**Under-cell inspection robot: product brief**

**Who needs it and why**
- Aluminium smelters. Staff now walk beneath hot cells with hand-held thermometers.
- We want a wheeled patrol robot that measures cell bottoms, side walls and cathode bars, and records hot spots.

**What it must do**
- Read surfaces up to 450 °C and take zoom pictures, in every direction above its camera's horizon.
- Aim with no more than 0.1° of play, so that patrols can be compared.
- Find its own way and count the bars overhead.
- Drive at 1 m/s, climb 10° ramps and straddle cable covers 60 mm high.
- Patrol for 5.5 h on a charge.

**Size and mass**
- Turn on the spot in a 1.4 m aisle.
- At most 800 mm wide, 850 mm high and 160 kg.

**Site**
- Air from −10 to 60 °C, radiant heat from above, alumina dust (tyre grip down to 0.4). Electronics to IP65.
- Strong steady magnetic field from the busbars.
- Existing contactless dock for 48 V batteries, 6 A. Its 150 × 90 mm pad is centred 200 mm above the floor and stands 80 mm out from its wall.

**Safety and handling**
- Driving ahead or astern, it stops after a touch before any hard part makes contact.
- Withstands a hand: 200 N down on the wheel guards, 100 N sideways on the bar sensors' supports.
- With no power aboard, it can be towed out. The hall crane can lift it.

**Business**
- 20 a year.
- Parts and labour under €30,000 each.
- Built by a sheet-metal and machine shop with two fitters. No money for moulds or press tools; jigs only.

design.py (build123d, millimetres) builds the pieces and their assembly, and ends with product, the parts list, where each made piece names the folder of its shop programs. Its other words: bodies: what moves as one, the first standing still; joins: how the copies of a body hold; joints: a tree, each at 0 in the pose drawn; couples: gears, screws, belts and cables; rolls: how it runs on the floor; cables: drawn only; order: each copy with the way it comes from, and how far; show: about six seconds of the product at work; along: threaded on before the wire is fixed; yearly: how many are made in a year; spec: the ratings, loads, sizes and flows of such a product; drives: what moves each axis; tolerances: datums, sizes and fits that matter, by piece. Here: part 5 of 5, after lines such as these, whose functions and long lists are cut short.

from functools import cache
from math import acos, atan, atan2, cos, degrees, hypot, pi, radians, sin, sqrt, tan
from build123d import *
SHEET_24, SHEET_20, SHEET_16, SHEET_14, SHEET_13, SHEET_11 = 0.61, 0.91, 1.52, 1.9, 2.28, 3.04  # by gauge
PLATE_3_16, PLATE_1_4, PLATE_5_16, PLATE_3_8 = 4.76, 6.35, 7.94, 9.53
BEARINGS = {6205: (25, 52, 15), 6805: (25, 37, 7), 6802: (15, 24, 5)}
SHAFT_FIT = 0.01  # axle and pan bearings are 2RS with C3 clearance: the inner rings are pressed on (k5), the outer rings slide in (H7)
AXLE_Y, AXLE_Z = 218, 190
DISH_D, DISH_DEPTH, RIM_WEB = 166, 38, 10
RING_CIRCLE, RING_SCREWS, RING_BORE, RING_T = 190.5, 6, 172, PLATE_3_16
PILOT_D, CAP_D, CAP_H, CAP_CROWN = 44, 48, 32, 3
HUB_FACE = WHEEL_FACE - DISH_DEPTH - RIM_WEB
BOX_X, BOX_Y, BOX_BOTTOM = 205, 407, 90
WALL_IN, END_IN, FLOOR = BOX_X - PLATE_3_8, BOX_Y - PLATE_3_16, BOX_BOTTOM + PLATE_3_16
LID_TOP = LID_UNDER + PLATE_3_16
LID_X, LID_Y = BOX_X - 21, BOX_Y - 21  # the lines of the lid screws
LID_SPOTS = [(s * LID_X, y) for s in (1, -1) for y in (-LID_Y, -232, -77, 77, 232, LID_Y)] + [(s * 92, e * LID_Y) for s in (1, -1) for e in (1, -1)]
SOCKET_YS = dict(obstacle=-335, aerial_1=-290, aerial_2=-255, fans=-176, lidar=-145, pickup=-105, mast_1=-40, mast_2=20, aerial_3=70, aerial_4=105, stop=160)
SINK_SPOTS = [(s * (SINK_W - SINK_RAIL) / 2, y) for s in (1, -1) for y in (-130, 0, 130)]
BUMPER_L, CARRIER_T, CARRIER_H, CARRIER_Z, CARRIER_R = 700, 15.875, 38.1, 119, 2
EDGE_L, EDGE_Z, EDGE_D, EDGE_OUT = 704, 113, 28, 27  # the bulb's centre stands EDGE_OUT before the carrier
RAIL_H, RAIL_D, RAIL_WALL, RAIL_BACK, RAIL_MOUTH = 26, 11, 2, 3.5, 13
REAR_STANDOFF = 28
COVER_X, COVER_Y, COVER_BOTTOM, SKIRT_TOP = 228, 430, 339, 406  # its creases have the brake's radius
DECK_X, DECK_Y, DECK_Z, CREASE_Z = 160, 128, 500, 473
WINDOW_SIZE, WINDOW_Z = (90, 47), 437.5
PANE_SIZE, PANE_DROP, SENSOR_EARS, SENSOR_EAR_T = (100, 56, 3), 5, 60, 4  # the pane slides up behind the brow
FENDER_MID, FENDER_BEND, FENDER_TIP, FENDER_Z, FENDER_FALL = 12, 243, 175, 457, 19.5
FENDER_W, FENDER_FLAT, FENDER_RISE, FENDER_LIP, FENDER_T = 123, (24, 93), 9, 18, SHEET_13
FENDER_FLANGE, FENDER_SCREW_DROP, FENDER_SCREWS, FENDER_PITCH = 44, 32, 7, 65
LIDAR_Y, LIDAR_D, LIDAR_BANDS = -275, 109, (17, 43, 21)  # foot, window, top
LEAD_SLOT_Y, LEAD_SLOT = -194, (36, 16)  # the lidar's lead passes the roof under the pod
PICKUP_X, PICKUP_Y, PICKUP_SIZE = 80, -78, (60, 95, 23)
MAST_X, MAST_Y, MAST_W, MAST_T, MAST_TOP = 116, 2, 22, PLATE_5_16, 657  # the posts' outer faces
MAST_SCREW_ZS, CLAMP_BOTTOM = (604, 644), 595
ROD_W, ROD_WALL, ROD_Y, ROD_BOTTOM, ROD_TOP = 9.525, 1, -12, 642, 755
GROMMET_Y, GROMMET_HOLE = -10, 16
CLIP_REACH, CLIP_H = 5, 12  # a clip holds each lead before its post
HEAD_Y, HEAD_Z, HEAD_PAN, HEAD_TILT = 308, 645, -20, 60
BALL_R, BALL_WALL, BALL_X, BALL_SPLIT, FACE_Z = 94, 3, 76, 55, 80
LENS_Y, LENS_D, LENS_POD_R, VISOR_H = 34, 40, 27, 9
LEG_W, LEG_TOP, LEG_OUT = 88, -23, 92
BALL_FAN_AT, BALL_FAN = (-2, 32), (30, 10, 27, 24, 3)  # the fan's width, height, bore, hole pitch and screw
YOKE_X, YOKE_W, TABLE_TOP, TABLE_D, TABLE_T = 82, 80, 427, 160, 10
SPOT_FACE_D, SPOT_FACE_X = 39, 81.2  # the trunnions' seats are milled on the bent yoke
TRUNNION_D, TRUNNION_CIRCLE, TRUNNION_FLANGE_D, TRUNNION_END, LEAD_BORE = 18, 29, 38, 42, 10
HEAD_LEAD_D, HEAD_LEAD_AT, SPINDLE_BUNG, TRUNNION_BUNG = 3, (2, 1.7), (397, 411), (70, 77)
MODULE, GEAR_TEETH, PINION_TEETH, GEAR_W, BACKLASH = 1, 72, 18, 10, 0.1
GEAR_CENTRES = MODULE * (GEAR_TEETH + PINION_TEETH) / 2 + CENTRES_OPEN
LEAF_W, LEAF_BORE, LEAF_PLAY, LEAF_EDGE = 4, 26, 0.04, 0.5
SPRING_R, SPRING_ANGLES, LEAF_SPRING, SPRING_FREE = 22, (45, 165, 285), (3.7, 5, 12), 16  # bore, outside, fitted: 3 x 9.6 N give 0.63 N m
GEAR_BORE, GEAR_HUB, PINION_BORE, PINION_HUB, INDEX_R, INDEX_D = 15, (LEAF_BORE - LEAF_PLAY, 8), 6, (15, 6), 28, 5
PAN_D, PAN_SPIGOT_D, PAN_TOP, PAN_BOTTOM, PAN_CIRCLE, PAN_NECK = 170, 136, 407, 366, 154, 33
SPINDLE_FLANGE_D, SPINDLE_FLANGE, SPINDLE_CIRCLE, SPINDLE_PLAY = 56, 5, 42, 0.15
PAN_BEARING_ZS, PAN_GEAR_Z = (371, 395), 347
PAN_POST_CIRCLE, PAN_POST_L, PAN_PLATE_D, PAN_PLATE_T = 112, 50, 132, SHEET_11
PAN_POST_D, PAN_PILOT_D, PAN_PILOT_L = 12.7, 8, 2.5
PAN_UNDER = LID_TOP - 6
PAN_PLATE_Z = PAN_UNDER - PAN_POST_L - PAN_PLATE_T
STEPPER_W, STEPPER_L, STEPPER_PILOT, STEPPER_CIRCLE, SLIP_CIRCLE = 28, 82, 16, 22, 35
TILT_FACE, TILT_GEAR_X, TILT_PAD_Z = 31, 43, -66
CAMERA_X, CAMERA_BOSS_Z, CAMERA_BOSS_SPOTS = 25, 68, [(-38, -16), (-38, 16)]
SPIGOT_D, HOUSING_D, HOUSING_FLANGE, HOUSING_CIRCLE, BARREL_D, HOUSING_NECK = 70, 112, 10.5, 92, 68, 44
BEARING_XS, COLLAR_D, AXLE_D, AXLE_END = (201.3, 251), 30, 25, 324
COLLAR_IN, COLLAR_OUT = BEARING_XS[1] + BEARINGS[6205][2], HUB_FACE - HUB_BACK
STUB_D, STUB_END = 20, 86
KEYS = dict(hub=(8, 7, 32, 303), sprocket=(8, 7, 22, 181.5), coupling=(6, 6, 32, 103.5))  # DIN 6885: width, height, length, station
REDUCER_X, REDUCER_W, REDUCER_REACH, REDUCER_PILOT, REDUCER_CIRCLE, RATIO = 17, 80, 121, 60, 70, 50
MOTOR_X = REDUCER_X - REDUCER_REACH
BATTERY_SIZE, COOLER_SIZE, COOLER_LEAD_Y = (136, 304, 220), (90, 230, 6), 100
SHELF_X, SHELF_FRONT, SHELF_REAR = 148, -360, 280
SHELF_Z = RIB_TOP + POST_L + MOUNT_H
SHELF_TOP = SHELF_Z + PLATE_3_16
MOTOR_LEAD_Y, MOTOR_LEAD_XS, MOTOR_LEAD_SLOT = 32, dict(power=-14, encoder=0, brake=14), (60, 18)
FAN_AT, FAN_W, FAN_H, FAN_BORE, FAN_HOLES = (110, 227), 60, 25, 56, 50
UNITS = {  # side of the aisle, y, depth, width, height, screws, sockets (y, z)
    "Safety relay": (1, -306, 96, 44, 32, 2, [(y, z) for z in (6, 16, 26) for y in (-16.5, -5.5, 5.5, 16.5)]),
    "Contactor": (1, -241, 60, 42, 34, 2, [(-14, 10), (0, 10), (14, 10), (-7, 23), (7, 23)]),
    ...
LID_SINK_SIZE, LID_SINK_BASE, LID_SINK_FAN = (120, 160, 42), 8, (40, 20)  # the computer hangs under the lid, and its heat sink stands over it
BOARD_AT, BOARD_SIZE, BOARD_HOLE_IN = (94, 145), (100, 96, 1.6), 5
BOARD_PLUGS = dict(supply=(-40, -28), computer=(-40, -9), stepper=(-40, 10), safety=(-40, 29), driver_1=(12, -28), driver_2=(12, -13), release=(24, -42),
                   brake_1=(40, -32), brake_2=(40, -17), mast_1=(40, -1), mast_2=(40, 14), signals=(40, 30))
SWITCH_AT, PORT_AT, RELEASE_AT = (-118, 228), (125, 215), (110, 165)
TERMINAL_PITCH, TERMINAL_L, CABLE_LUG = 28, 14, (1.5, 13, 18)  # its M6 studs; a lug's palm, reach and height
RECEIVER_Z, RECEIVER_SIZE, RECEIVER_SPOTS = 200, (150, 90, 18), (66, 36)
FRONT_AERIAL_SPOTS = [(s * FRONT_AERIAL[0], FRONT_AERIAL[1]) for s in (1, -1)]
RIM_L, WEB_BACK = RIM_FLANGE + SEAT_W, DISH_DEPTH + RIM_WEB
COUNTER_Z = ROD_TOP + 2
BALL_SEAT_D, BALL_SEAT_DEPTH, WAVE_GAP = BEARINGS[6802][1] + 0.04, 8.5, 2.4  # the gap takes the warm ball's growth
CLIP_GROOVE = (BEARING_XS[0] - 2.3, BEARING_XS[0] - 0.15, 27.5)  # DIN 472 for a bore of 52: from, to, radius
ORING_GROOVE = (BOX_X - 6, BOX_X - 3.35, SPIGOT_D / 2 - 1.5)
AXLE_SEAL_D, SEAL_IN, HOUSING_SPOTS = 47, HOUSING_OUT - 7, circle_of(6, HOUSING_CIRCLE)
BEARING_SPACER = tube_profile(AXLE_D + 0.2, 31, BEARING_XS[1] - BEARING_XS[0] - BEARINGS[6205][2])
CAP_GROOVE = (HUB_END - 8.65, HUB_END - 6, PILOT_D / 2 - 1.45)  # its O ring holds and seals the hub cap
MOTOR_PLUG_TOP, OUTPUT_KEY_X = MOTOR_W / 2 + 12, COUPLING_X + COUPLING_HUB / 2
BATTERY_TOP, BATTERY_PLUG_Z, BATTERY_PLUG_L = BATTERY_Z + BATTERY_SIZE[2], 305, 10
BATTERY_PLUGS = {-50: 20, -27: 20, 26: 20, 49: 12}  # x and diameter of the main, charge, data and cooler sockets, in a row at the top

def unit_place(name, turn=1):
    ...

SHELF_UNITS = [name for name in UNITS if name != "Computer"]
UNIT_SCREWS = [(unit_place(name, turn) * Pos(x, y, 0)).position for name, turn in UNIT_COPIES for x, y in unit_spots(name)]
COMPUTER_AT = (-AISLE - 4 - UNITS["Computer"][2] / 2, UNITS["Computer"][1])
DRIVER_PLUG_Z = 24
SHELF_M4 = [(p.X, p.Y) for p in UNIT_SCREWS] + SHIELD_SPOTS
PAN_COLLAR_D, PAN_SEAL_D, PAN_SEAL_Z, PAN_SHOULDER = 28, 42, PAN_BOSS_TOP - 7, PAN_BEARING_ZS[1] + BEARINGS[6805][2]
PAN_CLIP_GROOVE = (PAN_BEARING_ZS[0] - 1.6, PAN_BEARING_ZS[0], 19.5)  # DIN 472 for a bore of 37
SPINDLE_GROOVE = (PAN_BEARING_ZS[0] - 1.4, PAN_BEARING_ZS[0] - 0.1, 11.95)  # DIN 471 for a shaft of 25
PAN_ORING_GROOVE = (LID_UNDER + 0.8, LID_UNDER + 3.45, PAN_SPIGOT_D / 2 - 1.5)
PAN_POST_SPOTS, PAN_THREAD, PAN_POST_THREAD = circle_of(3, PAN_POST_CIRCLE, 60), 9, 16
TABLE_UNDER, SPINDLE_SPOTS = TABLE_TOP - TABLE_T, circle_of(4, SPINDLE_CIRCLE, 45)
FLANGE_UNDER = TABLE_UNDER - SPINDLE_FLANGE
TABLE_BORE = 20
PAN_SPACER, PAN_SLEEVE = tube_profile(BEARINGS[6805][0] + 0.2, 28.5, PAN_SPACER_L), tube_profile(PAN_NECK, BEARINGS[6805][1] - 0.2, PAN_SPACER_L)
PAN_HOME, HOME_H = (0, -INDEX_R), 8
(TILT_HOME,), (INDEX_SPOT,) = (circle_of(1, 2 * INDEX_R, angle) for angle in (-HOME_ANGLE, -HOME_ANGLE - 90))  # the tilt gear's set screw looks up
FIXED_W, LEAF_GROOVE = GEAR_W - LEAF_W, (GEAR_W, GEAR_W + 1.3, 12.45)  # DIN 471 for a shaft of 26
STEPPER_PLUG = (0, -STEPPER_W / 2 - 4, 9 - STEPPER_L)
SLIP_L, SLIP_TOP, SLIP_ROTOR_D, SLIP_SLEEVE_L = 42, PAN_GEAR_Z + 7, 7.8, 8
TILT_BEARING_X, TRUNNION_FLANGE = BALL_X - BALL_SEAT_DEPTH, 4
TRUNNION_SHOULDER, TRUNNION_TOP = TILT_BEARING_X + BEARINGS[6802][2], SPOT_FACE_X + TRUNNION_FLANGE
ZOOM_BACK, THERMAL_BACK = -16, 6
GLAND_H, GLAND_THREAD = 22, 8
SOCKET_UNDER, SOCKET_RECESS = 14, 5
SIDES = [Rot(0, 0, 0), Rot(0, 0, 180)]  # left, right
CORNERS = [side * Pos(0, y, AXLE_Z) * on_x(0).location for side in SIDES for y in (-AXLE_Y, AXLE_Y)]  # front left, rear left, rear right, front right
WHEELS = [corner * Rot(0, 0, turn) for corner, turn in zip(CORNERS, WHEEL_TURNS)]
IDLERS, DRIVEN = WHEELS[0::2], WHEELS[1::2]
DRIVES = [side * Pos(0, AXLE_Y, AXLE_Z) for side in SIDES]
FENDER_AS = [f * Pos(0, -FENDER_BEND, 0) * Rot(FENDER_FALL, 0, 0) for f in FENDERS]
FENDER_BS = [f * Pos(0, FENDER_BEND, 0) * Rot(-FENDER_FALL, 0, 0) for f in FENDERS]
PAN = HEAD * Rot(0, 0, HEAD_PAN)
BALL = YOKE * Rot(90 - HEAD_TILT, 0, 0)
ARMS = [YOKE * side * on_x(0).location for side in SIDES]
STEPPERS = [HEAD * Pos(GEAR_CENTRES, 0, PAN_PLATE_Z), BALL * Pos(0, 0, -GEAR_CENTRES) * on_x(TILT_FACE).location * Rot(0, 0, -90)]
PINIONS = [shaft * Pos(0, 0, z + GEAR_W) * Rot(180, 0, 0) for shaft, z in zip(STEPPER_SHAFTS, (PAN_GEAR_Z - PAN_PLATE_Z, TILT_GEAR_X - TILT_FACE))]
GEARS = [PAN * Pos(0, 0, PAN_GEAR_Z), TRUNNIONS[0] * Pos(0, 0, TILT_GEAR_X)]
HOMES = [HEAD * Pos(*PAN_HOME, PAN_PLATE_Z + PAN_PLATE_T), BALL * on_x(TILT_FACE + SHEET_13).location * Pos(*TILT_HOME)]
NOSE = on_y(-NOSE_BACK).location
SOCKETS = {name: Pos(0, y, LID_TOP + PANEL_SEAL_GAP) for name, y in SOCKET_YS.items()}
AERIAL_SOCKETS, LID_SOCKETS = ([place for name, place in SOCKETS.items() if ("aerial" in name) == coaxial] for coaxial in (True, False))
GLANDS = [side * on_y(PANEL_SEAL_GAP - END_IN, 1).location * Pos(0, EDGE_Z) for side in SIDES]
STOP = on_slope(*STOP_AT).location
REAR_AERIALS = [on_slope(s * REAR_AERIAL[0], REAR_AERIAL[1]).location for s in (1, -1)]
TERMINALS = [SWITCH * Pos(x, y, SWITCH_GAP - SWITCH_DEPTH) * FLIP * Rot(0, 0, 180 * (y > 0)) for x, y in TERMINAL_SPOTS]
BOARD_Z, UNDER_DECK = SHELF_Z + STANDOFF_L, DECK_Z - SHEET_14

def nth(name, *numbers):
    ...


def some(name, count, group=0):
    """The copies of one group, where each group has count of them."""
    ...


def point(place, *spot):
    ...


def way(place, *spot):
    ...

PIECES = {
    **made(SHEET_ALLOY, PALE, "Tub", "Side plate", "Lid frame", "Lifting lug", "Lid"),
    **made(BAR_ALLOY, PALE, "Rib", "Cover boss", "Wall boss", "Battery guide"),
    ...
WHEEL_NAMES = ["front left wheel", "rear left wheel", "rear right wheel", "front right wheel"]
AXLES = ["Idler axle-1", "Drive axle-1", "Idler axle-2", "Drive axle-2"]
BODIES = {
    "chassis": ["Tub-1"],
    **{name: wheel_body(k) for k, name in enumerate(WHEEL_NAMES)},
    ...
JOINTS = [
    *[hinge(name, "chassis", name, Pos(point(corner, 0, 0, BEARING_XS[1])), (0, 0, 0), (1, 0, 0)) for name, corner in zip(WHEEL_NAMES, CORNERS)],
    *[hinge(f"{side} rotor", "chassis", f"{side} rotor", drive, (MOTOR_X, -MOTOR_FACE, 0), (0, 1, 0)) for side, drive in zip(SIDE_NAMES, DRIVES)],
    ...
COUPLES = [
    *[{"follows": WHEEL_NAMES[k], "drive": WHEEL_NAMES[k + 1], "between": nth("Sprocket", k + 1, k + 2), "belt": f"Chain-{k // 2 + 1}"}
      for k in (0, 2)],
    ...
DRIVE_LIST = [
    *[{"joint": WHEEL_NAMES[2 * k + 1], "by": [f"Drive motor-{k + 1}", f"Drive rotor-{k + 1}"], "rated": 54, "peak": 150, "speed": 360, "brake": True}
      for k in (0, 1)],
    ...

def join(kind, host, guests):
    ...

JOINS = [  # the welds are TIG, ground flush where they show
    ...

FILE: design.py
    *[j for k in range(4) for j in ([f"Axle seal-{k + 1}", f"Bearing housing-{k + 1}", "press"], *join("press", AXLES[k], some("Axle bearing inner", 2, k)),
                                    [f"Tyre-{k + 1}", f"Rim-{k + 1}", "press"], [f"Hub cap-{k + 1}", f"Cap O ring-{k + 1}", "press"])],
    ["Pan seal-1", "Pan housing-1", "press"], *join("press", "Pan spindle-1", [*some("Pan bearing inner", 2), "Spindle bung-1", "Rotor sleeve-1"]),
    ["Slip ring rotor-1", "Rotor sleeve-1", "press"], *[[f"Trunnion bung-{k}", f"Trunnion-{k}", "press"] for k in (1, 2)],
    ["Tilt bearing outer-1", "Ball body-1", "glue"], *join("press", "Ball body-1", [*some("Tilt seal", 2), "Ball vent-1"]),
    # the knurled inserts are melted in
    *join("press", "Ball body-1", [*some("Stop insert", 2), *some("Ball insert", 8)]), *join("press", "Ball face-1", nth("Ball insert", 9, 10)),
    # the windows are bonded with elastic silicone
    *join("glue", "Ball face-1", ["Camera window-1", "Thermal window-1"]),

    ["Nose window-1", "Nose plate-1", "glue"], ["Lidar cap-1", "Lidar top-1", "glue"],
    *join("glue", "Cover top-1", ["Heat shield-1", *some("Slope shield", 2), "Mast doubler-1"]),
    *join("glue", "Tub-1", ["Battery cooler-1", "Floor lagging-1"]),
    *join("glue", "Battery-1", [*some("Battery lagging", 2), "Front lagging-1", "Rear lagging-1"]), ["Top lagging-1", "Battery strap-1", "glue"],
    ["Lid sink-1", "Lid-1", "glue"],  # bedded on the bare lid in heat-conducting silicone, which seals the computer's screw holes
    *[[f"Lead clip-{k}", f"Mast post-{k}", "glue"] for k in (1, 2)],
    *[[f"Reducer input-{k}", f"Drive rotor-{k}", "press"] for k in (1, 2)],  # the reducer's own clamp hub grips the motor's shaft
]

# 48 V, 60 A peak: battery (63 A fuse) -> 2 x 10 mm2 -> main switch -> fuse block -> for each servo driver (12 A, 32 A peak) a 25 A fuse, 2 x 4 mm2
#   and a contactor pole -> motors. The contactor precharges the drivers and stays closed when parked. The charge receiver feeds the battery with 6 A.
# 24 V, 8 A: converter -> power board -> computer (2 A, with the lid sink's fans), safety relay (0.5 A, with the obstacle sensor), the servo drivers' logic and brake outputs
#   (0.55 A each), two bar counters; and, through the relay's contacts, the stepper driver (1.5 A), which feeds its encoders and home switches.
# 12 V, 4 A: converter -> fan, and Ethernet switch, which passes power (1.5 A fuses) and data to lidar, radio and, each by its own port and its own
#   2 A ways of the slip ring, both cameras; the ball's fan hangs on the zoom camera. 5 V, by USB from the computer: sound pickup, inertial unit.
# Wheel encoders go to their servo drivers; CAN runs from the computer through both of these to the stepper driver, a second CAN to the battery.
# Each driver opens its own brake, through the board, once it holds torque, keeps it open at 12 V (1.8 W), and shuts it before it lets go or when it trips.
# Stop button: the safety relay takes the drivers' torque and brake outputs off, cuts the stepper driver and drops the contactor,
#   whose mirror contact it checks.
# A pressed edge stops the wheels, and then leaves the drivers only creep away from it. Astern, and with anything in the obstacle sensor's field of
#   0.6 m, they are held to 0.15 m/s: 8 mm until the edge switches, 6 in 40 ms and 3 of braking on powder (grip 0.4) are 17 of the edge's 20 mm.
# For towing, only an outside 24 V pendant with a hold-to-run button opens both brakes, through the release socket and diodes on the board; the robot's
#   own supply doesn't reach that socket. With its cap off, or with voltage on its feed, the safety relay keeps torque and brake outputs off until it is reset.
# Heat, in air of 60 C: the computer's 40 W go through the lid into its sink (case 73 C). The other 90 W leave by walls, floor and the blown lid at 9 W/K,
#   so the box reaches 72 C, the electronics plate 80 C and the encoders 85 C; the ball reaches 70 C.
# The battery drives its cooler, and warms itself with it for a cold charge. At 55 C it takes in 13 W through its lagging (0.79 W/K) and 6 W by its leads,
#   the motors and its own loss; the cooler lifts these 19 W by 27 K with 21 W, to the floor sink. Parked, it cools to 45 C, and is charged only then.
# Each lead ends in a keyed plug; loops over and under the lid let cover and lid be lifted until a hand reaches these. The plugs are left out
def cable(d, corners, finish="black rubber", bodies=("chassis", "chassis"), change=0):
    """A lead along straight runs with bends of 3.2 d; it passes from the first body to the second before corner number change."""
    spots = [Vector(*p) for p in corners]
    ways = [(b - a).normalized() for a, b in zip(spots, spots[1:])]
    through = [(0, spots[0], ways[0])]
    for k, (p, a, b) in enumerate(zip(spots[1:], ways, ways[1:]), 1):
        back = 3.2 * d * tan(acos(min(a.dot(b), 1)) / 2)
        through += [(k, p - a * back, a), (k, p + b * back, b)]
    through.append((len(ways), spots[-1], ways[-1]))
    return {"d": d, "finish": finish, "through": [[bodies[k >= change], [round(v, 2) for v in p], [round(v, 4) for v in w]] for k, p, w in through]}


def socket(name, number, lane, turn=1):
    """From a lane of the aisle into a unit's socket."""
    x, y, z = point(unit_place(name, turn), 0, *UNITS[name][6][number])
    return [(lane, y, z), (x, y, z)]


def plug(name, lane, lift=30):
    """From a lane of the aisle down into a plug of the power board."""
    x, y = (a + b for a, b in zip(BOARD_AT, BOARD_PLUGS[name]))
    return [(lane, y, BOARD_Z + lift), (x, y, BOARD_Z + lift), (x, y, BOARD_Z + BOARD_SIZE[2])]


def link(d, start, end, finish="black rubber"):
    return cable(d, start[::-1] + end, finish)


def over_lid(name, loop, lift=50):
    """Round the corners of a loop that lies over the lid, and down into its socket."""
    y = SOCKET_YS[name]
    return [*[(*corner, LID_TOP + lift) for corner in (*loop, (loop[-1][0], y), (0, y))], point(SOCKETS[name], 0, 0, GLAND_H - SOCKET_RECESS)]


def under_lid(d, name, level, end, finish="black rubber", x=0):
    """From a socket of the lid round a hairpin in the aisle, which pays out as the lid rises."""
    start, goal, z = point(SOCKETS[name], x, 0, SOCKET_RECESS - SOCKET_UNDER), end[0][1], SHELF_TOP + level
    turn = max(start[1], goal) + HAIRPIN if start[1] + goal < 0 else min(start[1], goal) - HAIRPIN
    side = 3.7 * d * (1 if end[0][0] > 0 else -1)
    return cable(d, [start, (x, start[1], z), (-side, turn, z), (side, turn, z), *end], finish)


def from_computer(d, number, end, finish):
    """From the computer round a hairpin in the aisle, which pays out as the lid rises."""
    side = 3.7 * d + number / 2
    (_, y, z), start = socket("Computer", number, -side)
    turn = y + HAIRPIN * (1 if end[0][1] < y else -1)
    return cable(d, [start, (-side, y, z), (-side, turn, z), (side, turn, z), *end], finish)


def ramp(lane, end):
    """Up from the rear bay through the notch in the electronics plate."""
    return [(lane, HEAD_Y - 56, SHELF_Z - 28), (lane, HEAD_Y - 103, end[0][2] + 3), *end]


def motor_plug(k, lead):
    return point(DRIVES[k], MOTOR_X + MOTOR_LEAD_XS[lead], MOTOR_LEAD_Y - AXLE_Y, MOTOR_PLUG_TOP)


def motor_lead(k, lead, d, finish):
    x, y, z = motor_plug(k, lead)
    face = (2 * k - 1) * (UNITS["Servo driver"][1] - UNITS["Servo driver"][3] / 2 - 4)
    return cable(d, [(x, y, z), (x, y, SHELF_TOP + DRIVER_PLUG_Z), (x, face, SHELF_TOP + DRIVER_PLUG_Z)], finish)


def brake_lead(k):
    x, y, z = motor_plug(k, "brake")
    end = plug(f"brake_{k + 1}", 18 + 5 * k, 33)
    return cable(4, [(x, y, z), (x, y, end[0][2]), (end[0][0], y, end[0][2]), *end])


def mast_lead(k):
    s, rod, clip = 1 - 2 * k, MAST_X + PLATE_1_4 + ROD_W / 2, (MAST_X - MAST_T / 2, MAST_Y - MAST_W / 2 - CLIP_REACH)
    outside = [(rod, ROD_Y, COUNTER_Z), (rod, ROD_Y, ROD_BOTTOM - 8), (*clip, CLAMP_BOTTOM + CLIP_H + 4), (*clip, DECK_Z + 34),
               (55, ROD_Y, DECK_Z + 34), (2.6, GROMMET_Y, DECK_Z + 20)]
    return cable(4, [(s * x, y, z) for x, y, z in outside] + over_lid(f"mast_{k + 1}", [(s * 2.6, GROMMET_Y), (s * LOOP_X, GROMMET_Y)]), "#3a3b3d rubber")


def main_leads(up, lane, number, terminals):
    """One pole from the battery to a lug on the main switch, and from another on to the fuse block."""
    level, (inlet, outlet) = BATTERY_PLUG_Z + up, (point(TERMINALS[k], 0, *CABLE_LUG[1:]) for k in terminals)
    return [cable(7, [(MAIN_X, BATTERY_END, level), (MAIN_X, 200, level), (-80, 275, level - 5), (inlet[0], 320, inlet[2]), inlet], POWER),
            cable(7, [outlet, (outlet[0], 322, outlet[2]), (lane, 290, 240 + up), *ramp(lane, socket("Fuse block", number, lane + 24))], POWER)]


def release_lead(up, lane, end, finish):
    x, z = RELEASE_AT[0], RELEASE_AT[1] + up
    return cable(4, [(x, BOX_Y - 26, z), (x, 350, z), (95, 287, 234 + up), (lane, 285, 240 + up), *ramp(lane, end)], finish)


def slip_lead(x, end, finish):
    """It hangs in a loop under the slip ring."""
    turn = HEAD_Y - 26
    return cable(4, [(x, HEAD_Y, PAN_PLATE_Z - SLIP_L), (x, HEAD_Y, HEAD_LOOP_Z), (x, turn, HEAD_LOOP_Z), (x, turn, SHELF_Z - 28), *ramp(x, end)], finish)


def ball_lead(s, e, inside):
    """From the slip ring up the spindle, under the yoke, up behind a cheek and in through a trunnion."""
    x, y, low, out = s * HEAD_LEAD_AT[0], e * HEAD_LEAD_AT[1], TABLE_TOP - 4, s * (LEG_OUT - 4.5)
    rise = [point(PAN, *p) for p in ((x, y, SLIP_TOP), (x, y, low), (out, y, low), (out, y, HEAD_Z), (s * (TRUNNION_BUNG[0] - 2), y, HEAD_Z))]
    inside = [(inside[0][0], y, 0), *inside]
    return cable(HEAD_LEAD_D, rise + [point(BALL, *p) for p in inside], bodies=("turntable", "ball"), change=len(rise))


POWER, SIGNAL, NETWORK = "#d2601a rubber", "#74787c rubber", "#2f7d5a rubber"
BATTERY_END, EDGE_BACK = BATTERY_SIZE[1] / 2 + BATTERY_PLUG_L, CARRIER_T + RAIL_BACK + 0.3
TURN_X, TILT_PLUG = TRUNNION_END - 10, (TILT_FACE + STEPPER_PLUG[2], STEPPER_PLUG[1], -GEAR_CENTRES)
PAN_PLUG, HOME_X = point(STEPPERS[0], *STEPPER_PLUG), TILT_FACE + SHEET_13 + HOME_H / 2
LOOP_X, HAIRPIN, HEAD_LOOP_Z = 170, 80, 175
(MAIN_X, CHARGE_X, DATA_X, COOLER_X), FAN_SUPPLY = BATTERY_PLUGS, socket("Converter", 3, 22)
FAN_LEAD = [*[(x, FAN_AT[1] + 12, FAN_SUPPLY[0][2]) for x in (FAN_AT[0] - FAN_W / 2, FAN_SUPPLY[0][0])], *FAN_SUPPLY]
BALL_FAN_LEAD = [(BALL_FAN_AT[0] + 19, BALL_FAN_AT[1]), (LENS_Y - 7, BALL_FAN_AT[1]), (LENS_Y - 7, ZOOM_BACK - 10)]
COOLER_LEAD_Z, COOLER_LOOP_X = FLOOR + COOLER_SIZE[2] / 2, 110  # the cooler's lead rises beside the battery, round a service loop
COOLER_LEAD = [(COOLER_SIZE[0] / 2, COOLER_LEAD_Y, COOLER_LEAD_Z),
               *[(COOLER_LOOP_X, y, z) for y, z in ((COOLER_LEAD_Y, COOLER_LEAD_Z), (COOLER_LEAD_Y, 200), (20, 200), (20, BATTERY_PLUG_Z), (195, BATTERY_PLUG_Z))],
               (COOLER_X, 195, BATTERY_PLUG_Z), (COOLER_X, BATTERY_END, BATTERY_PLUG_Z)]
SINK_FANS_AT = (COMPUTER_AT[0] + LID_SINK_SIZE[0] / 2, COMPUTER_AT[1] - (LID_SINK_SIZE[1] + LID_SINK_FAN[1]) / 2)
CABLES = [
    *main_leads(4, -24, 3, (0, 1)), *main_leads(-4, -16, 4, (3, 2)),
    cable(6, [(0, BOX_Y - 12, RECEIVER_Z), (0, 378, RECEIVER_Z), (-52, 352, BATTERY_PLUG_Z), (-52, 270, BATTERY_PLUG_Z),
              (CHARGE_X, 200, BATTERY_PLUG_Z), (CHARGE_X, BATTERY_END, BATTERY_PLUG_Z)], POWER),
    from_computer(4, 8, [(DATA_X, 218, SHELF_TOP + 19), (DATA_X, 218, BATTERY_PLUG_Z), (DATA_X, BATTERY_END, BATTERY_PLUG_Z)], SIGNAL),
    cable(4, COOLER_LEAD, POWER),
    link(8, socket("Fuse block", 0, 9), socket("Contactor", 0, 9), POWER),
    link(8, socket("Fuse block", 1, 9), socket("Contactor", 4, 9), POWER),
    link(8, socket("Contactor", 1, -8), socket("Servo driver", 0, -8, -1), POWER),
    link(8, socket("Contactor", 2, 0), socket("Servo driver", 0, 0), POWER),
    link(5, socket("Fuse block", 2, 18), socket("Converter", 2, 18), POWER),
    link(5, socket("Converter", 1, 12), plug("supply", 12), POWER),
    link(4, socket("Converter", 0, -16), socket("Ethernet switch", 0, -16), POWER),
    *[cable(1.5, [(x, y, z + up) for x, y, z in FAN_LEAD], finish) for up, finish in ((1, POWER), (-1, "black rubber"))],
    from_computer(4, 0, plug("computer", 14, 24), POWER),
    cable(3, [(*SINK_FANS_AT, LID_TOP + 32), *over_lid("fans", [(-21, SINK_FANS_AT[1])], 32)], POWER),
    cable(3, [point(SOCKETS["fans"], 0, 0, SOCKET_RECESS - SOCKET_UNDER), *socket("Computer", 9, 0)], POWER),
    link(4, plug("stepper", 0), socket("Stepper driver", 0, 0), POWER),
    link(5, plug("safety", 19), socket("Safety relay", 4, 19)),
    *[link(4, plug(f"driver_{k + 1}", 20 * turn, 24), socket("Servo driver", 4, 20 * turn, turn)) for k, turn in enumerate((-1, 1))],
    *[link(5, socket("Safety relay", 6 + k, 12 * turn), socket("Servo driver", 3, 12 * turn, turn), SIGNAL) for k, turn in enumerate((-1, 1))],
    release_lead(-2.2, 17, plug("release", 17, 20), "black rubber"), release_lead(2.2, 10, socket("Safety relay", 9, 10), SIGNAL),
    from_computer(4, 6, plug("signals", 22, 31), SIGNAL),
    link(4, socket("Safety relay", 3, 16), socket("Contactor", 3, 16)),
    from_computer(4, 7, socket("Safety relay", 5, 14), SIGNAL),
    *[motor_lead(k, "power", 7, POWER) for k in (0, 1)], *[motor_lead(k, "encoder", 5, NETWORK) for k in (0, 1)], brake_lead(0), brake_lead(1),
    from_computer(4, 1, socket("Servo driver", 1, -12, -1), SIGNAL),
    link(4, socket("Servo driver", 2, 14, -1), socket("Servo driver", 1, 14), SIGNAL),
    link(4, socket("Servo driver", 2, 17), socket("Stepper driver", 2, 17), SIGNAL),
    from_computer(4, 2, socket("Ethernet switch", 1, -22), NETWORK),
    link(4, socket("Radio", 4, -18), socket("Ethernet switch", 2, -18), NETWORK),
    from_computer(3, 3, socket("Inertial unit", 0, 25), SIGNAL),
    cable(4, [(0, -BOX_Y - EDGE_BACK, EDGE_Z), (0, SHELF_FRONT - 6, EDGE_Z), (0, SHELF_FRONT - 6, SHELF_TOP + 6), *socket("Safety relay", 0, 0)]),
    cable(4, [(0, BOX_Y + REAR_STANDOFF + EDGE_BACK, EDGE_Z), (0, 360, EDGE_Z), (-30, 345, 225), (-9, 285, 232),
              *ramp(-9, socket("Safety relay", 1, 5))]),
    cable(4, [point(STOP, 0, 0, -30), point(STOP, 0, 0, -46), (-185, 245, LID_TOP + 16), *over_lid("stop", [(-195, 205)])]),
    under_lid(4, "stop", 30, socket("Safety relay", 2, 20)),
    cable(4, [(PORT_AT[0], BOX_Y - 26, PORT_AT[1]), (PORT_AT[0], 350, PORT_AT[1]), (95, 285, 240), (13, 278, 243),
              *ramp(13, socket("Ethernet switch", 4, 4))], NETWORK),
    cable(6, [(0, LIDAR_Y + LIDAR_D / 2, DECK_Z + 6), (0, LEAD_SLOT_Y + 6, DECK_Z + 6),
              *over_lid("lidar", [(0, LEAD_SLOT_Y + 6), (-LOOP_X, LEAD_SLOT_Y + 6)], 58)]),
    under_lid(6, "lidar", 23, socket("Ethernet switch", 5, -2)),
    cable(4, [point(NOSE, 0, WINDOW_Z + 10, -PLATE_3_16 - 48),
              *over_lid("obstacle", [(0, -358), (40, -330), (40, -215), (-40, -215)], WINDOW_Z + 10 - LID_TOP)]),
    under_lid(3, "obstacle", 33, socket("Computer", 4, -4), x=-1.6), under_lid(3, "obstacle", 33, socket("Safety relay", 8, 22), SIGNAL, 1.6),
    cable(4, [(PICKUP_X, PICKUP_Y, DECK_Z), *over_lid("pickup", [(PICKUP_X, PICKUP_Y), (PICKUP_X, PICKUP_Y + 28), (LOOP_X + 30, PICKUP_Y + 28)])]),
    under_lid(4, "pickup", 28, socket("Computer", 5, -8)),
    *[cable(3, [(x, y, DECK_Z - 9), *over_lid(f"aerial_{k + 1}", [(x, y), (3 * x, y)], 36 + 12 * k)]) for k, (x, y) in enumerate(FRONT_AERIAL_SPOTS)],
    *[cable(3, [point(a, 0, 0, -9), point(a, 0, 0, -28), *over_lid(f"aerial_{k + 3}", [((1 - 2 * k) * 195, 170)], 36)]) for k, a in enumerate(REAR_AERIALS)],
    *[under_lid(3, f"aerial_{k + 1}", 29 - 3 * k, socket("Radio", 3 - k, -8 - 5 * k)) for k in range(4)],
    mast_lead(0), mast_lead(1), *[under_lid(4, f"mast_{k + 1}", 31, plug(f"mast_{k + 1}", 4 + 5 * k, 24), "#3a3b3d rubber") for k in (0, 1)],
    cable(4, [PAN_PLUG, (PAN_PLUG[0], HEAD_Y - 36, PAN_PLUG[2]), (PAN_PLUG[0], HEAD_Y - 36, SHELF_Z - 28),
              *ramp(22, socket("Stepper driver", 1, 8))]),
    cable(2, [point(HOMES[0], 0, -5, 4), (0, HEAD_Y - 72, PAN_PLATE_Z + PAN_PLATE_T + 4), (9, HEAD_Y - 80, SHELF_Z - 34), (9, HEAD_Y - 102, SHELF_Z - 34),
              (9, HEAD_Y - 102, SHELF_TOP + 15), *socket("Stepper driver", 4, -8)], SIGNAL),
    slip_lead(-4.5, socket("Stepper driver", 3, -14), "black rubber"),
    slip_lead(0, socket("Ethernet switch", 3, -6), NETWORK), slip_lead(4.5, socket("Ethernet switch", 6, -2), NETWORK),
    *[cable(1.2, [point(BALL, *p) for p in (*[(-CAMERA_X - 4 - off, y, z) for y, z in BALL_FAN_LEAD], (-4 + off, LENS_Y - 2, ZOOM_BACK - 10),
                                             (-4 + off, LENS_Y - 2, ZOOM_BACK - 3))], finish, ("ball", "ball"))
      for off, finish in ((0, POWER), (1.4, "black rubber"))],
    ball_lead(1, -1, [(TURN_X, -40, -3), (TILT_PLUG[0], -40, TILT_PLUG[2]), TILT_PLUG]),
    ball_lead(-1, 1, [(-TURN_X, LENS_Y, 0), (-TURN_X, LENS_Y, ZOOM_BACK - 14), (0, LENS_Y, ZOOM_BACK - 14), (0, LENS_Y, ZOOM_BACK - 3)]),
    ball_lead(-1, -1, [(-TURN_X, -LENS_Y, THERMAL_BACK - 14), (0, -LENS_Y, THERMAL_BACK - 14), (0, -LENS_Y, THERMAL_BACK - 3)]),
    ball_lead(1, 1, [(HOME_X, 44, 0), (HOME_X, 44, TILT_HOME[1]), (HOME_X, TILT_HOME[0] + 6, TILT_HOME[1])]),
]

# ---------------------------------------------------------------- order of assembly
# The chains are opened at their connecting links; the O rings are stretched over their seats
TOP, BOTTOM, FRONT, REAR, LEFT, RIGHT = [0, 0, 1], [0, 0, -1], [0, -1, 0], [0, 1, 0], [1, 0, 0], [-1, 0, 0]


def put(names, side=None, travel=30, **more):
    return {"put": [names] if isinstance(names, str) else list(names), **({"from": side, "travel": travel} if side else {}), **more}


def lower(names, side, travel):
    """Lowered into the box, then pushed home from that side."""
    return put(names, path=[[travel * v for v in side], [0, 0, 315]])


def group(name, *steps):
    return {"group": name, "steps": list(steps)}


def bearing(name, n):
    return [f"{name} bearing outer-{n}", f"{name} bearing inner-{n}"]


def cartridge_steps(k):
    n, out, back, keyed = k + 1, way(CORNERS[k], 0, 0, 1), way(CORNERS[k], 0, 0, -1), way(WHEELS[k], 1, 0, 0)
    return [
        group(f"cartridge {n}", put(f"Bearing housing-{n}"), put(f"Housing O ring-{n}", in_place="opened"),
              group(f"shaft {n}", put(AXLES[k]), put(bearing("Axle", 2 * n), back, 190), put(f"Bearing spacer-{n}", back, 175),
                    put(bearing("Axle", 2 * n - 1), back, 140)),
              put(f"@shaft {n}", back, 135), put(f"Housing circlip-{n}", back, 125), put(f"Axle seal-{n}", out, 60)),
        put(f"@cartridge {n}", out, 140), put(some("Housing screw, thread lock", 6, k), out, 40), put(f"Sprocket spacer-{n}", back, 135),
        put(f"Sprocket key-{n}", path=[[12 * v for v in keyed], [30 * v for v in back], [0, 0, 235]]),
        put(f"Sprocket-{n}", back, 125), put(f"Axle nut, thread lock-{n}", back, 95)]


def drive_steps(k):
    n, out, back, keyed, ahead = k + 1, way(SIDES[k], 1, 0, 0), way(SIDES[k], -1, 0, 0), way(DRIVEN[k], 1, 0, 0), way(SIDES[k], 0, -1, 0)
    slid = {name: [20 * v for v in out] for name in (f"Coupling hub-{2 * n}", f"Coupling spider-{n}")}
    return [
        put(f"Coupling key-{2 * n}", keyed, 15), put(f"Coupling hub-{2 * n}", back, 40), put(f"Coupling spider-{n}", back, 25),
        put(some("Drive shim", 2, k), TOP, 20),
        group(f"drive {n}", put(nth("Reducer", n) + nth("Reducer output", n) + nth("Reducer input", n)),
              put([f"Drive motor-{n}", f"Drive rotor-{n}"], ahead, 40),
              put(some("Motor screw, thread lock", 4, k), ahead, 160), put(f"Drive bracket-{n}", out, 60),
              put(some("Reducer screw, thread lock", 4, k), out), put(f"Coupling key-{2 * n - 1}", keyed, 15),
              put(f"Coupling hub-{2 * n - 1}", out, 40), put(f"Coupling screw, thread lock-{2 * n - 1}", keyed, 20)),
        put(f"@drive {n}", path=[way(SIDES[k], 0, 92, 0), [0, 0, 285]], aside=slid), put(some("Bracket screw, thread lock", 4, k), TOP),
        put(f"Coupling screw, thread lock-{2 * n}", keyed, 20)]


def chain_steps(k):
    n, back = k + 1, way(SIDES[k], -1, 0, 0)
    aside = [[0, 0, 40], [45 * v for v in back], [0, 0, 175]]
    return [
        put(f"Chain-{n}", in_place="opened"), put(f"Tensioner shoe-{n}", path=aside),
        lower(f"Chain guard-{n}", back, 45), lower(some("Guard screw, thread lock", 2, k), back, 45),
        lower(some("Tensioner bracket", 2, k), back, 45), lower(some("Tensioner screw, thread lock", 4, k), back, 45),
        put([*some("Jack screw", 2, k), *some("Shoe stud, thread lock", 2, k)], TOP, 185),
        put([*some("Jack lock nut", 2, k), *some("Shoe lock nut", 2, k)], TOP, 155)]


def wheel_steps(k):
    n, out, back = k + 1, way(CORNERS[k], 0, 0, 1), way(CORNERS[k], 0, 0, -1)
    return [
        put(f"Hub key-{n}", way(WHEELS[k], 1, 0, 0), 15), put(f"Hub-{n}", out, 60), put(f"Axle washer-{n}", out),
        put(f"Axle screw, thread lock-{n}", out),
        group(f"wheel {n}", put(f"Rim-{n}"), put(f"Tyre-{n}", back, 110), put(f"Rim ring-{n}", back),
              put(some("Ring screw, thread lock", RING_SCREWS, k), back)),
        put(f"@wheel {n}", out, 120), put(some("Wheel bolt, thread lock", 4, k), out, 70), put(f"Cap O ring-{n}", in_place="opened"),
        put(f"Hub cap-{n}", out, 50)]


def fender_steps(k):
    n, out = k + 1, way(SIDES[k], 1, 0, 0)
    ends = way(FENDER_AS[k], 0, -1, 0), way(FENDER_BS[k], 0, 1, 0)
    return [
        put(some("Fender nut", FENDER_SCREWS, k), way(SIDES[k], -1, 0, 0), 15),
        group(f"fender {n}", put(f"Fender top-{n}"), put(f"Fender end A-{n}", ends[0]), put(f"Fender end B-{n}", ends[1]),
              put(f"Fender cap-{n}", ends[0]), put(f"Fender cap-{n + 2}", ends[1])),
        put(f"@fender {n}", out), put(some("Fender screw, nylon patch", FENDER_SCREWS, k), out, 20)]


def mast_steps(k):
    n, out, back = k + 1, way(SIDES[k], 1, 0, 0), way(SIDES[k], -1, 0, 0)
    return [
        put(f"Mast post-{n}", TOP), put(some("Mast foot screw, thread lock", 2, k), TOP, 20),
        group(f"mast {n}", put(f"Mast tube-{n}"), put([f"Mast clamp-{n}", f"Mast tab-{n}"], back), put(f"Mast sleeve-{n}", TOP, 150),
              put(f"Bar counter-{n}", out), put(some("Counter screw, thread lock", 2, k), back, 15)),
        put(f"@mast {n}", out), put(some("Mast washer", 2, k), back, 15), put(some("Mast screw, nylon patch", 2, k), back, 20),
        put(f"Lead clip-{n}", FRONT, 15)]


def stepper_steps(k):
    n, up, down = k + 1, way(STEPPERS[k], 0, 0, 1), way(STEPPERS[k], 0, 0, -1)
    return [put([f"Head motor-{n}", f"Head motor shaft-{n}"], down), put(some("Stepper screw, thread lock", 4, k), up, 15),
            put(f"Head pinion-{n}", up, 20),
            put(f"Pinion screw, thread lock-{n}", way(PINIONS[k], 1, 0, 0), 10), put(f"Home switch-{n}", up, 15),
            put(f"Home screw, nylon patch-{n}", down, 10)]


def gear_group(k):
    n, up = k + 1, way(GEARS[k], 0, 0, 1)
    return group(f"gear {n}", put(f"Head gear-{n}"), put(some("Gear spring", len(SPRING_ANGLES), k), up, 20), put(f"Gear leaf-{n}", up, 20),
                 put(f"Gear circlip-{n}", up, 15))


LOOK, BEHIND = way(BALL, 0, 0, 1), way(BALL, 0, 0, -1)
ARM_WAYS = [way(arm, 0, 0, 1) for arm in ARMS]
OFF_SLOPE, UNDER_SLOPE = way(STOP, 0, 0, 1), way(STOP, 0, 0, -1)

HEAD_STEPS = group(
    "head", put("Pan housing-1"), put("Pan seal-1", TOP, 15), put("Pan spindle-1", TOP, 75),
    put(bearing("Pan", 2), BOTTOM, 65), put(["Pan spacer-1", "Pan sleeve-1"], BOTTOM, 55), put(bearing("Pan", 1), BOTTOM, 40),
    put(["Spindle circlip-1", "Pan circlip-1"], BOTTOM, 30), gear_group(0), put("@gear 1", BOTTOM, 25),
    put("Gear screw, thread lock-1", way(GEARS[0], 1, 0, 0), 30),
    put("Pan O ring-1", in_place="opened"), put(some("Pan post", 3), BOTTOM, 15),
    group("pan drive", put("Pan plate-1"), *stepper_steps(0), put(["Slip ring-1", "Slip ring rotor-1"], BOTTOM),
          put(some("Slip ring screw, nylon patch", 3), BOTTOM, 15), put("Rotor sleeve-1", TOP, 15)),
    put("@pan drive", BOTTOM, 40), put(some("Pan plate washer", 3), BOTTOM, 10), put(some("Pan plate screw, thread lock", 3), BOTTOM, 80),
    put("Spindle bung-1", TOP, 30), put("Pan table-1", TOP, 20), put(some("Table screw, thread lock", 4), TOP, 20),
    put("Yoke-1", TOP), put(some("Yoke screw, thread lock", 4), TOP, 20),
    group("ball", put("Ball body-1"), put(some("Ball insert", 8), LOOK, 10), put("Ball vent-1", LOOK, 150), put("Wave washer-1", ARM_WAYS[1], 15),
          *[step for k in (0, 1) for step in (put(f"Stop insert-{k + 1}", ARM_WAYS[k], 12), put(bearing("Tilt", k + 1), ARM_WAYS[k], 15),
                                              put(f"Tilt seal-{k + 1}", ARM_WAYS[k], 10))],
          put("Tilt shim-1", LOOK, 140), group("tilt drive", put("Tilt bracket-1"), *stepper_steps(1)), put("@tilt drive", LOOK, 140),
          put(some("Tilt bracket screw, thread lock", 4), LOOK, 20)),
    put("@ball", TOP, 150), put("Trunnion-2", ARM_WAYS[1], 50),
    gear_group(1), put("@gear 2", path=[way(BALL, 0, 0, 30), way(BALL, -30, 0, 0), way(BALL, 0, 0, 80)]), put("Trunnion-1", ARM_WAYS[0], 50),
    put("Gear screw, thread lock-2", path=[[0, 0, 12], way(BALL, 0, 0, 100)]),
    *[put(f"Trunnion bung-{k + 1}", ARM_WAYS[k], 20) for k in (0, 1)],
    *[step for k in (0, 1)
      for step in (put(f"Tilt stop screw, thread lock-{k + 1}", ARM_WAYS[k], 20), put(some("Trunnion screw, thread lock", 3, k), ARM_WAYS[k], 15),
                   put(f"Cheek-{k + 1}", ARM_WAYS[k], 20), put(some("Cheek screw, thread lock", 4, k), ARM_WAYS[k], 25))],
    put("Head gasket-1", LOOK, 20),
    group("face", put("Ball face-1"), put(nth("Ball insert", 9, 10), BEHIND, 10), put(["Camera window-1", "Thermal window-1"], LOOK, 25),
          group("cameras", put("Camera bracket-1"), put(some("Ball fan nut", 2), ARM_WAYS[0], 10), put(["Zoom camera-1", "Thermal camera-1"], ARM_WAYS[0]),
                put(some("Camera screw, thread lock", 4), ARM_WAYS[1], 15)),
          put("@cameras", BEHIND, 40), put(some("Camera bracket screw, thread lock", 2), BEHIND, 15),
          put("Ball fan-1", ARM_WAYS[1], 20), put(some("Ball fan screw, nylon patch", 2), ARM_WAYS[1], 20)),
    put("@face", LOOK, 100), put(some("Face screw, nylon patch", 4), LOOK))

COVER_STEPS = group(
    "cover", put("Cover top-1"), put("Cover side left-1", LEFT), put("Cover side right-1", RIGHT), put("Well wall-1", BOTTOM, 90),
    put("Nose frame-1", REAR), put(some("Nose cheek", 2), TOP, 110),
    group("roof", put("Nose roof-1"), put("Lidar pad-1", BOTTOM)), put("@roof", TOP), put("Nose brow-1", FRONT), *fender_steps(0), *fender_steps(1),
    group("doubler", put("Mast doubler-1"), put(some("Mast nut", 4), BOTTOM, 15)), put("@doubler", BOTTOM, 170),
    put(["Heat shield-1", *some("Slope shield", 2)], BOTTOM, 170), put(some("Lidar dowel", 2), BOTTOM, 20), put("Grommet-1", TOP, 15),
    group("nose", put("Nose plate-1"), put("Nose window-1", REAR)), put("@nose", path=[[0, 0, -PANE_DROP], [0, -30, 0]]),
    put(some("Nose screw, nylon patch", 4), FRONT, 15),
    put("Obstacle sensor-1", REAR), put(some("Sensor screw, nylon patch", 2), REAR, 15),
    put(["Lidar foot-1", "Lidar window-1", "Lidar top-1", "Lidar rotor-1"], TOP), put("Lidar screw, thread lock-1", BOTTOM, 20),
    put("Lidar cap-1", TOP), put(["Aerial pod-1", "Sound pickup-1"], TOP),
    put(some("Pickup screw, nylon patch", 2), BOTTOM, 15), put(some("Front aerial", 2), TOP), put(some("Aerial nut", 2), BOTTOM, 15),
    put([*some("Rear aerial", 2), "Stop button-1"], OFF_SLOPE, 40),
    put([*some("Aerial nut", 2, 1), "Switch nut-1"], UNDER_SLOPE, 35), *mast_steps(0), *mast_steps(1))

ORDER = [
    group("chassis", put("Tub-1"), put(some("Wall boss", 2), REAR, 15), put(nth("Wall boss", 3, 4, 5, 6), FRONT, 15),
          put(some("Battery guide", 2), TOP), put(some("Side plate", 2), TOP, 295), put(some("Rib", 4), TOP, 295),
          put("Lid frame-1", TOP), put(some("Lifting lug", 2), LEFT), put(some("Lifting lug", 2, 1), RIGHT),
          *[put(some("Cover boss", 2, k), side) for k, side in enumerate((FRONT, LEFT, REAR, RIGHT))]),
    put("@chassis"), put("Floor sink-1", BOTTOM), put(some("Sink seal", len(SINK_SPOTS)), TOP), put(some("Sink screw, thread lock", len(SINK_SPOTS)), TOP),
    *[lower(f"{name}-{k}", side, 45) for k, side in ((1, REAR), (2, FRONT)) for name in ("Gland seal", "Cable gland")],
    put(some("Tow eye, thread lock", 2), REAR, 20), put("Bumper carrier-1", FRONT), put(some("Carrier screw, thread lock", 2), FRONT, 40),
    put(some("Bumper spacer", 2), REAR), put("Bumper carrier-2", REAR), put(some("Rear carrier screw, thread lock", 2), REAR, 70),
    *[step for k, side in enumerate((FRONT, REAR))
      for step in (put(f"Bumper rail-{k + 1}", side), put(some("Rail screw, thread lock", 4, k), side), put(f"Safety edge-{k + 1}", side, 45))],
    put(["Receiver gasket-1", "Switch gasket-1", *some("Port seal", 2)], REAR), put(some("Receiver washer", 4) + some("Switch washer", 4), REAR),
    put(["Charge receiver-1", "Main switch-1", "Service port-1", "Release socket-1"], REAR, 65),
    put([*some("Receiver screw, nylon patch", 4), *some("Switch screw, nylon patch", 4), *some("Port nut", 2)], FRONT, 75),
    *[step for k in range(4) for step in cartridge_steps(k)], *chain_steps(0), *chain_steps(1), *drive_steps(0), *drive_steps(1),
    put(["Battery cooler-1", "Floor lagging-1"], TOP, 295),
    group("battery", put("Battery-1"), put("Front lagging-1", FRONT), put("Rear lagging-1", REAR), put("Battery lagging-1", LEFT),
          put("Battery lagging-2", RIGHT)),
    put("@battery", TOP, 295), group("strap", put("Battery strap-1"), put("Top lagging-1", BOTTOM, 205)), put("@strap", TOP, 265),
    *[put(some(name, 2), TOP, 255) for name in ("Strap spring", "Strap washer", "Strap screw, thread lock")],
    put(some("Cable lug", 4), FRONT, 45), put(some("Terminal nut", 4), FRONT, 45), put(some("Plate post", 4), TOP), put(some("Plate mount", 4), TOP),
    group("shelf", put("Electronics plate-1"), put(some("Board standoff", 4), BOTTOM, 20), put(some("Slot grommet", 2), TOP, 15)),
    put("@shelf", TOP, 70), put(some("Plate screw, thread lock", 4), TOP),
    put([f"{name}-1" for name in SHELF_UNITS] + ["Servo driver-2", "Power board-1", "Fan-1"], TOP, 60),
    put(some("Unit screw, nylon patch", len(UNIT_SCREWS)) + some("Board screw, nylon patch", 4) + some("Fan screw, nylon patch", 4), TOP, 50),
    put("Magnetic shield-1", TOP, 60), put(nth("Unit screw, nylon patch", *range(len(UNIT_SCREWS) + 1, len(SHELF_M4) + 1)), TOP),
    put("Lid gasket-1", TOP), put(some("Lid washer", len(LID_SPOTS)), TOP),
    group("lid", put("Lid-1"), put(some("Gland seal", len(GLANDS) + len(SOCKETS) + 1)[len(GLANDS):], TOP, 10),
          put([*some("Lid socket", len(LID_SOCKETS)), *some("Aerial socket", len(AERIAL_SOCKETS)), "Breather-1"], TOP, 20), put("Lid sink-1", TOP),
          put("Computer-1", BOTTOM), put(some("Computer screw, nylon patch", 4), BOTTOM, 60),
          HEAD_STEPS, put("@head", TOP, 160), put(some("Cover post", 4), TOP, 15), put(some("Screw seal", 8, len(LID_SPOTS) // 8), BOTTOM, 10),
          put(some("Head screw, thread lock", 4) + some("Post screw, thread lock", 4), BOTTOM, 20)),
    put("@lid", TOP, 160), put(some("Screw seal", len(LID_SPOTS)), TOP), put(some("Lid screw, nylon patch", len(LID_SPOTS)), TOP),
    COVER_STEPS, put("@cover", TOP, 430),
    *[put(some("Cover shim", 2, k), path=[[0, 0, -35], [70 * v for v in side]]) for k, side in enumerate((FRONT, LEFT, REAR, RIGHT))],
    *[put(some(name, 2, k), side, 20) for k, side in enumerate((FRONT, LEFT, REAR, RIGHT)) for name in ("Cover washer", "Cover screw, nylon patch")],
    *[step for k in range(4) for step in wheel_steps(k)],
]

# ---------------------------------------------------------------- what the drawings hold closer than usual
def fit(d, z, size, **more):
    """A round face about a piece's z axis."""
    return {"at": [d / 2, 0, z], "size": size, **more}


def bore(spot, z, d, size, **more):
    """A hole along a piece's z axis, off that axis."""
    return {"at": [*spot, z], "d": d, "size": size, **more}


def held(r, z, place):
    """A face square to a piece's z axis."""
    return {"at": [r, 0, z], "place": place}


def drawing(datums, *features):
    return {"general": "ISO 2768-mK", "datums": datums, "features": list(features)}

def axle_drawing(driven):
    slip = AXLE_D - 0.02
    return drawing([[AXLE_D / 2 + 1.2, 0, COLLAR_IN], [AXLE_D / 2, 0, BEARING_XS[1]]], fit(AXLE_D + SHAFT_FIT, BEARING_XS[1], "h5", ra=0.8),
                   fit(COLLAR_D, SEAL_IN + 3, "h8", ra=0.4), fit(-slip, KEYS["hub"][3], "js7"), fit(-slip, KEYS["sprocket"][3], "js7"),
                   *[fit(0.02 - STUB_D, KEYS["coupling"][3], "js7")] * driven)


def spacer_drawing(profile):
    (inside, *_), (outside, *_), (_, length, _) = profile[:3]
    return drawing([[(inside + outside) / 2, 0, 0], [inside, 0, length / 2]], held((inside + outside) / 2, length, 0.03))


TOLERANCES = {
    "Idler axle": axle_drawing(False),
    "Drive axle": axle_drawing(True),
    "Bearing housing": drawing([[HOUSING_D / 2 - 3, 0, BOX_X], [SPIGOT_D / 2, 0, BOX_X - 2]],
                               fit(BEARINGS[6205][1], BEARING_XS[1], "H7", position=0.04, ra=1.6), fit(SPIGOT_D - 0.05, BOX_X - 2, "h8"),
                               fit(AXLE_SEAL_D, SEAL_IN + 3, "H8", position=0.1, ra=1.6),
                               fit(2 * ORING_GROOVE[2], sum(ORING_GROOVE[:2]) / 2, "js9"), held(HOUSING_NECK / 2 + 2, COLLAR_IN, 0.05),
                               held(CLIP_GROOVE[2] - 0.7, CLIP_GROOVE[0], 0.05)),
    "Bearing spacer": spacer_drawing(BEARING_SPACER),
    "Side plate": drawing([[0, AXLE_Z, PLATE_3_8]], *[bore((e * AXLE_Y, AXLE_Z), PLATE_3_8 / 2, SPIGOT_D, "H9") for e in (1, -1)]),
    "Hub": drawing([[PILOT_D / 2 + 6, 0, HUB_FACE], [PILOT_D / 2, 0, HUB_FACE + 6]], fit(-AXLE_D, HUB_FACE, "H7", position=0.04),
                   fit(PILOT_D, HUB_FACE + 6, "h8"), fit(2 * CAP_GROOVE[2], sum(CAP_GROOVE[:2]) / 2, "js9")),
    "Rim": drawing([[PILOT_D / 2 + 6, 0, -WEB_BACK]], fit(PILOT_D + 0.1, -DISH_DEPTH - RIM_WEB / 2, "H8")),
    "Hub cap": drawing([[CAP_D / 2 - 0.5, 0, 0]], fit(PILOT_D + 0.1, CAP_H / 2, "H9", ra=1.6)),
    "Drive bracket": drawing([[REDUCER_X, 0, REDUCER_PILOT / 2 + 6]], {"at": [REDUCER_X + PLATE_1_4 / 2, 0, 0], "d": REDUCER_PILOT, "size": "H8"}),
    "Ball body": drawing([[BALL_X, 0, BALL_SEAT_D]],
                         *[{"at": [s * (BALL_X - 5), 0, 0], "d": BALL_SEAT_D, "size": "JS8", "position": 0.1} for s in (1, -1)]),
    "Lid": drawing([[LID_X / 2, 0, PLATE_3_16]], bore((0, HEAD_Y), PLATE_3_16 / 2, PAN_SPIGOT_D, "H9")),
    "Pan housing": drawing([[PAN_D / 2 - 4, 0, LID_TOP], [BEARINGS[6805][1] / 2, 0, PAN_BEARING_ZS[1]]],
                           fit(BEARINGS[6805][1], PAN_BEARING_ZS[1], "H7", ra=1.6), fit(PAN_SPIGOT_D - 0.1, LID_TOP - 0.6, "h8"),
                           fit(PAN_SEAL_D, PAN_SEAL_Z + 3, "H8", position=0.1, ra=1.6),
                           fit(2 * PAN_ORING_GROOVE[2], sum(PAN_ORING_GROOVE[:2]) / 2, "js9"), held(PAN_NECK / 2 + 1, PAN_SHOULDER, 0.03),
                           held(PAN_CLIP_GROOVE[2] - 0.5, PAN_CLIP_GROOVE[0], 0.03),
                           *[bore(spot, PAN_UNDER + 1, PAN_PILOT_D, "H9", position=0.05) for spot in PAN_POST_SPOTS]),
    "Pan spindle": drawing([[PAN_COLLAR_D / 2 - 1, 0, PAN_SHOULDER], [BEARINGS[6805][0] / 2, 0, PAN_BEARING_ZS[1]]],
                           fit(BEARINGS[6805][0] + SHAFT_FIT, PAN_BEARING_ZS[1], "h5", ra=0.8), fit(PAN_COLLAR_D, PAN_SEAL_Z + 3, "h8", ra=0.4),
                           fit(0.03 - GEAR_BORE, PAN_GEAR_Z + 4, "js7"), fit(SPINDLE_FLANGE_D - SPINDLE_PLAY, FLANGE_UNDER + 2, "js8"),
                           held(SPINDLE_GROOVE[2] + 0.3, SPINDLE_GROOVE[0], 0.05)),
    "Pan table": drawing([[TABLE_BORE / 2 + 3, 0, TABLE_UNDER]], fit(SPINDLE_FLANGE_D, FLANGE_UNDER, "H8")),
    "Pan spacer": spacer_drawing(PAN_SPACER),
    "Pan sleeve": spacer_drawing(PAN_SLEEVE),
    "Pan post": drawing([[PAN_POST_D / 2 - 1, 0, -PAN_POST_L / 2]], held(PAN_POST_D / 2 - 1, PAN_POST_L / 2, 0.03),
                        *[fit(PAN_PILOT_D - 0.05, e * (PAN_POST_L / 2 + 1), "js8") for e in (1, -1)]),
    "Pan plate": drawing([[0, PAN_PLATE_D / 2 - 8, PAN_PLATE_T]], bore((GEAR_CENTRES, 0), 1, STEPPER_PILOT, "H8", position=0.08),
                         *[bore(spot, 1, PAN_PILOT_D, "H8", position=0.08) for spot in PAN_POST_SPOTS]),
    "Head gear": drawing([[GEAR_BORE, 0, 0]], fit(-GEAR_BORE, GEAR_W, "H7"), fit(-GEAR_HUB[0], FIXED_W + LEAF_W / 2, "js7"),
                         held(GEAR_BORE + 1, FIXED_W, 0.05), held(LEAF_GROOVE[2] + 0.3, LEAF_GROOVE[1], 0.05)),
    "Gear leaf": drawing([[GEAR_BORE + 1, 0, 0]], fit(LEAF_BORE, LEAF_W / 2, "H7"), held(GEAR_BORE + 1, LEAF_W, 0.05)),
    "Trunnion": drawing([[-TRUNNION_CIRCLE / 2, 0, SPOT_FACE_X], [-GEAR_BORE / 2, 0, TILT_BEARING_X]], fit(0.03 - GEAR_BORE, TILT_BEARING_X, "js7"),
                        fit(TRUNNION_D - 0.03, BALL_X, "js7", ra=0.4), held(GEAR_BORE / 2 + 0.6, TRUNNION_SHOULDER, 0.05)),
    "Yoke": drawing([[SPOT_FACE_X, 0, -TRUNNION_CIRCLE / 2]], {"at": [-SPOT_FACE_X, 0, -TRUNNION_CIRCLE / 2], "place": 0.1},
                    *[{"at": [s * (SPOT_FACE_X - 2), 0, 0], "d": TRUNNION_D, "size": "H7", "position": 0.05} for s in (1, -1)]),
}

product = {
    "name": "Wheeled inspection patrol robot",
    "yearly": 20,
    "pieces": PIECES,
    "bodies": BODIES,
    "joins": JOINS,
    "joints": JOINTS,
    "couples": COUPLES,
    "drives": DRIVE_LIST,
    "rolls": {"along": FRONT, "wheels": [[name, f"Tyre-{k + 1}"] for k, name in enumerate(WHEEL_NAMES)]},
    "cables": CABLES,
    "order": ORDER,
    "tolerances": TOLERANCES,
    "show": [
        {"move": {"roll": 700, "tilt": -HEAD_TILT - 5, "pan": -HEAD_PAN, "lidar scan": 720}, "seconds": 2},
        {"move": {"pan": 80, "tilt": -15, "lidar scan": 1440}, "seconds": 2},
        {"move": {"pan": 110, "tilt": 90 - HEAD_TILT, "lidar scan": 1890}, "seconds": 1.2},
        {"move": {"roll": 1300, "pan": 65, "tilt": -25, "lidar scan": 2430}, "seconds": 1.5},
    ],
    "spec": {"size": [704, 957, 792], "grams": 151500,
             "volts": 48, "watts": 200, "run_hours": 5.5, "ip": 65, "celsius": [-10, 60], "ambient": 60, "use": "vehicle",
             "loads": [{"on": "Bumper carrier-1", "newtons": 1100, "way": REAR, "at": [BUMPER_L / 2 - 10, -BOX_Y - CARRIER_T, CARRIER_Z]},  # all that the tyres can push
                       {"on": "Mast tube-1", "newtons": 100, "way": RIGHT, "at": [MAST_X + PLATE_1_4 + ROD_W, ROD_Y, ROD_TOP]},  # a hand
                       {"on": "Fender top-1", "newtons": 200, "way": BOTTOM, "at": [COVER_X + FENDER_FLAT[1], FENDER_MID, FENDER_Z]}]},
}
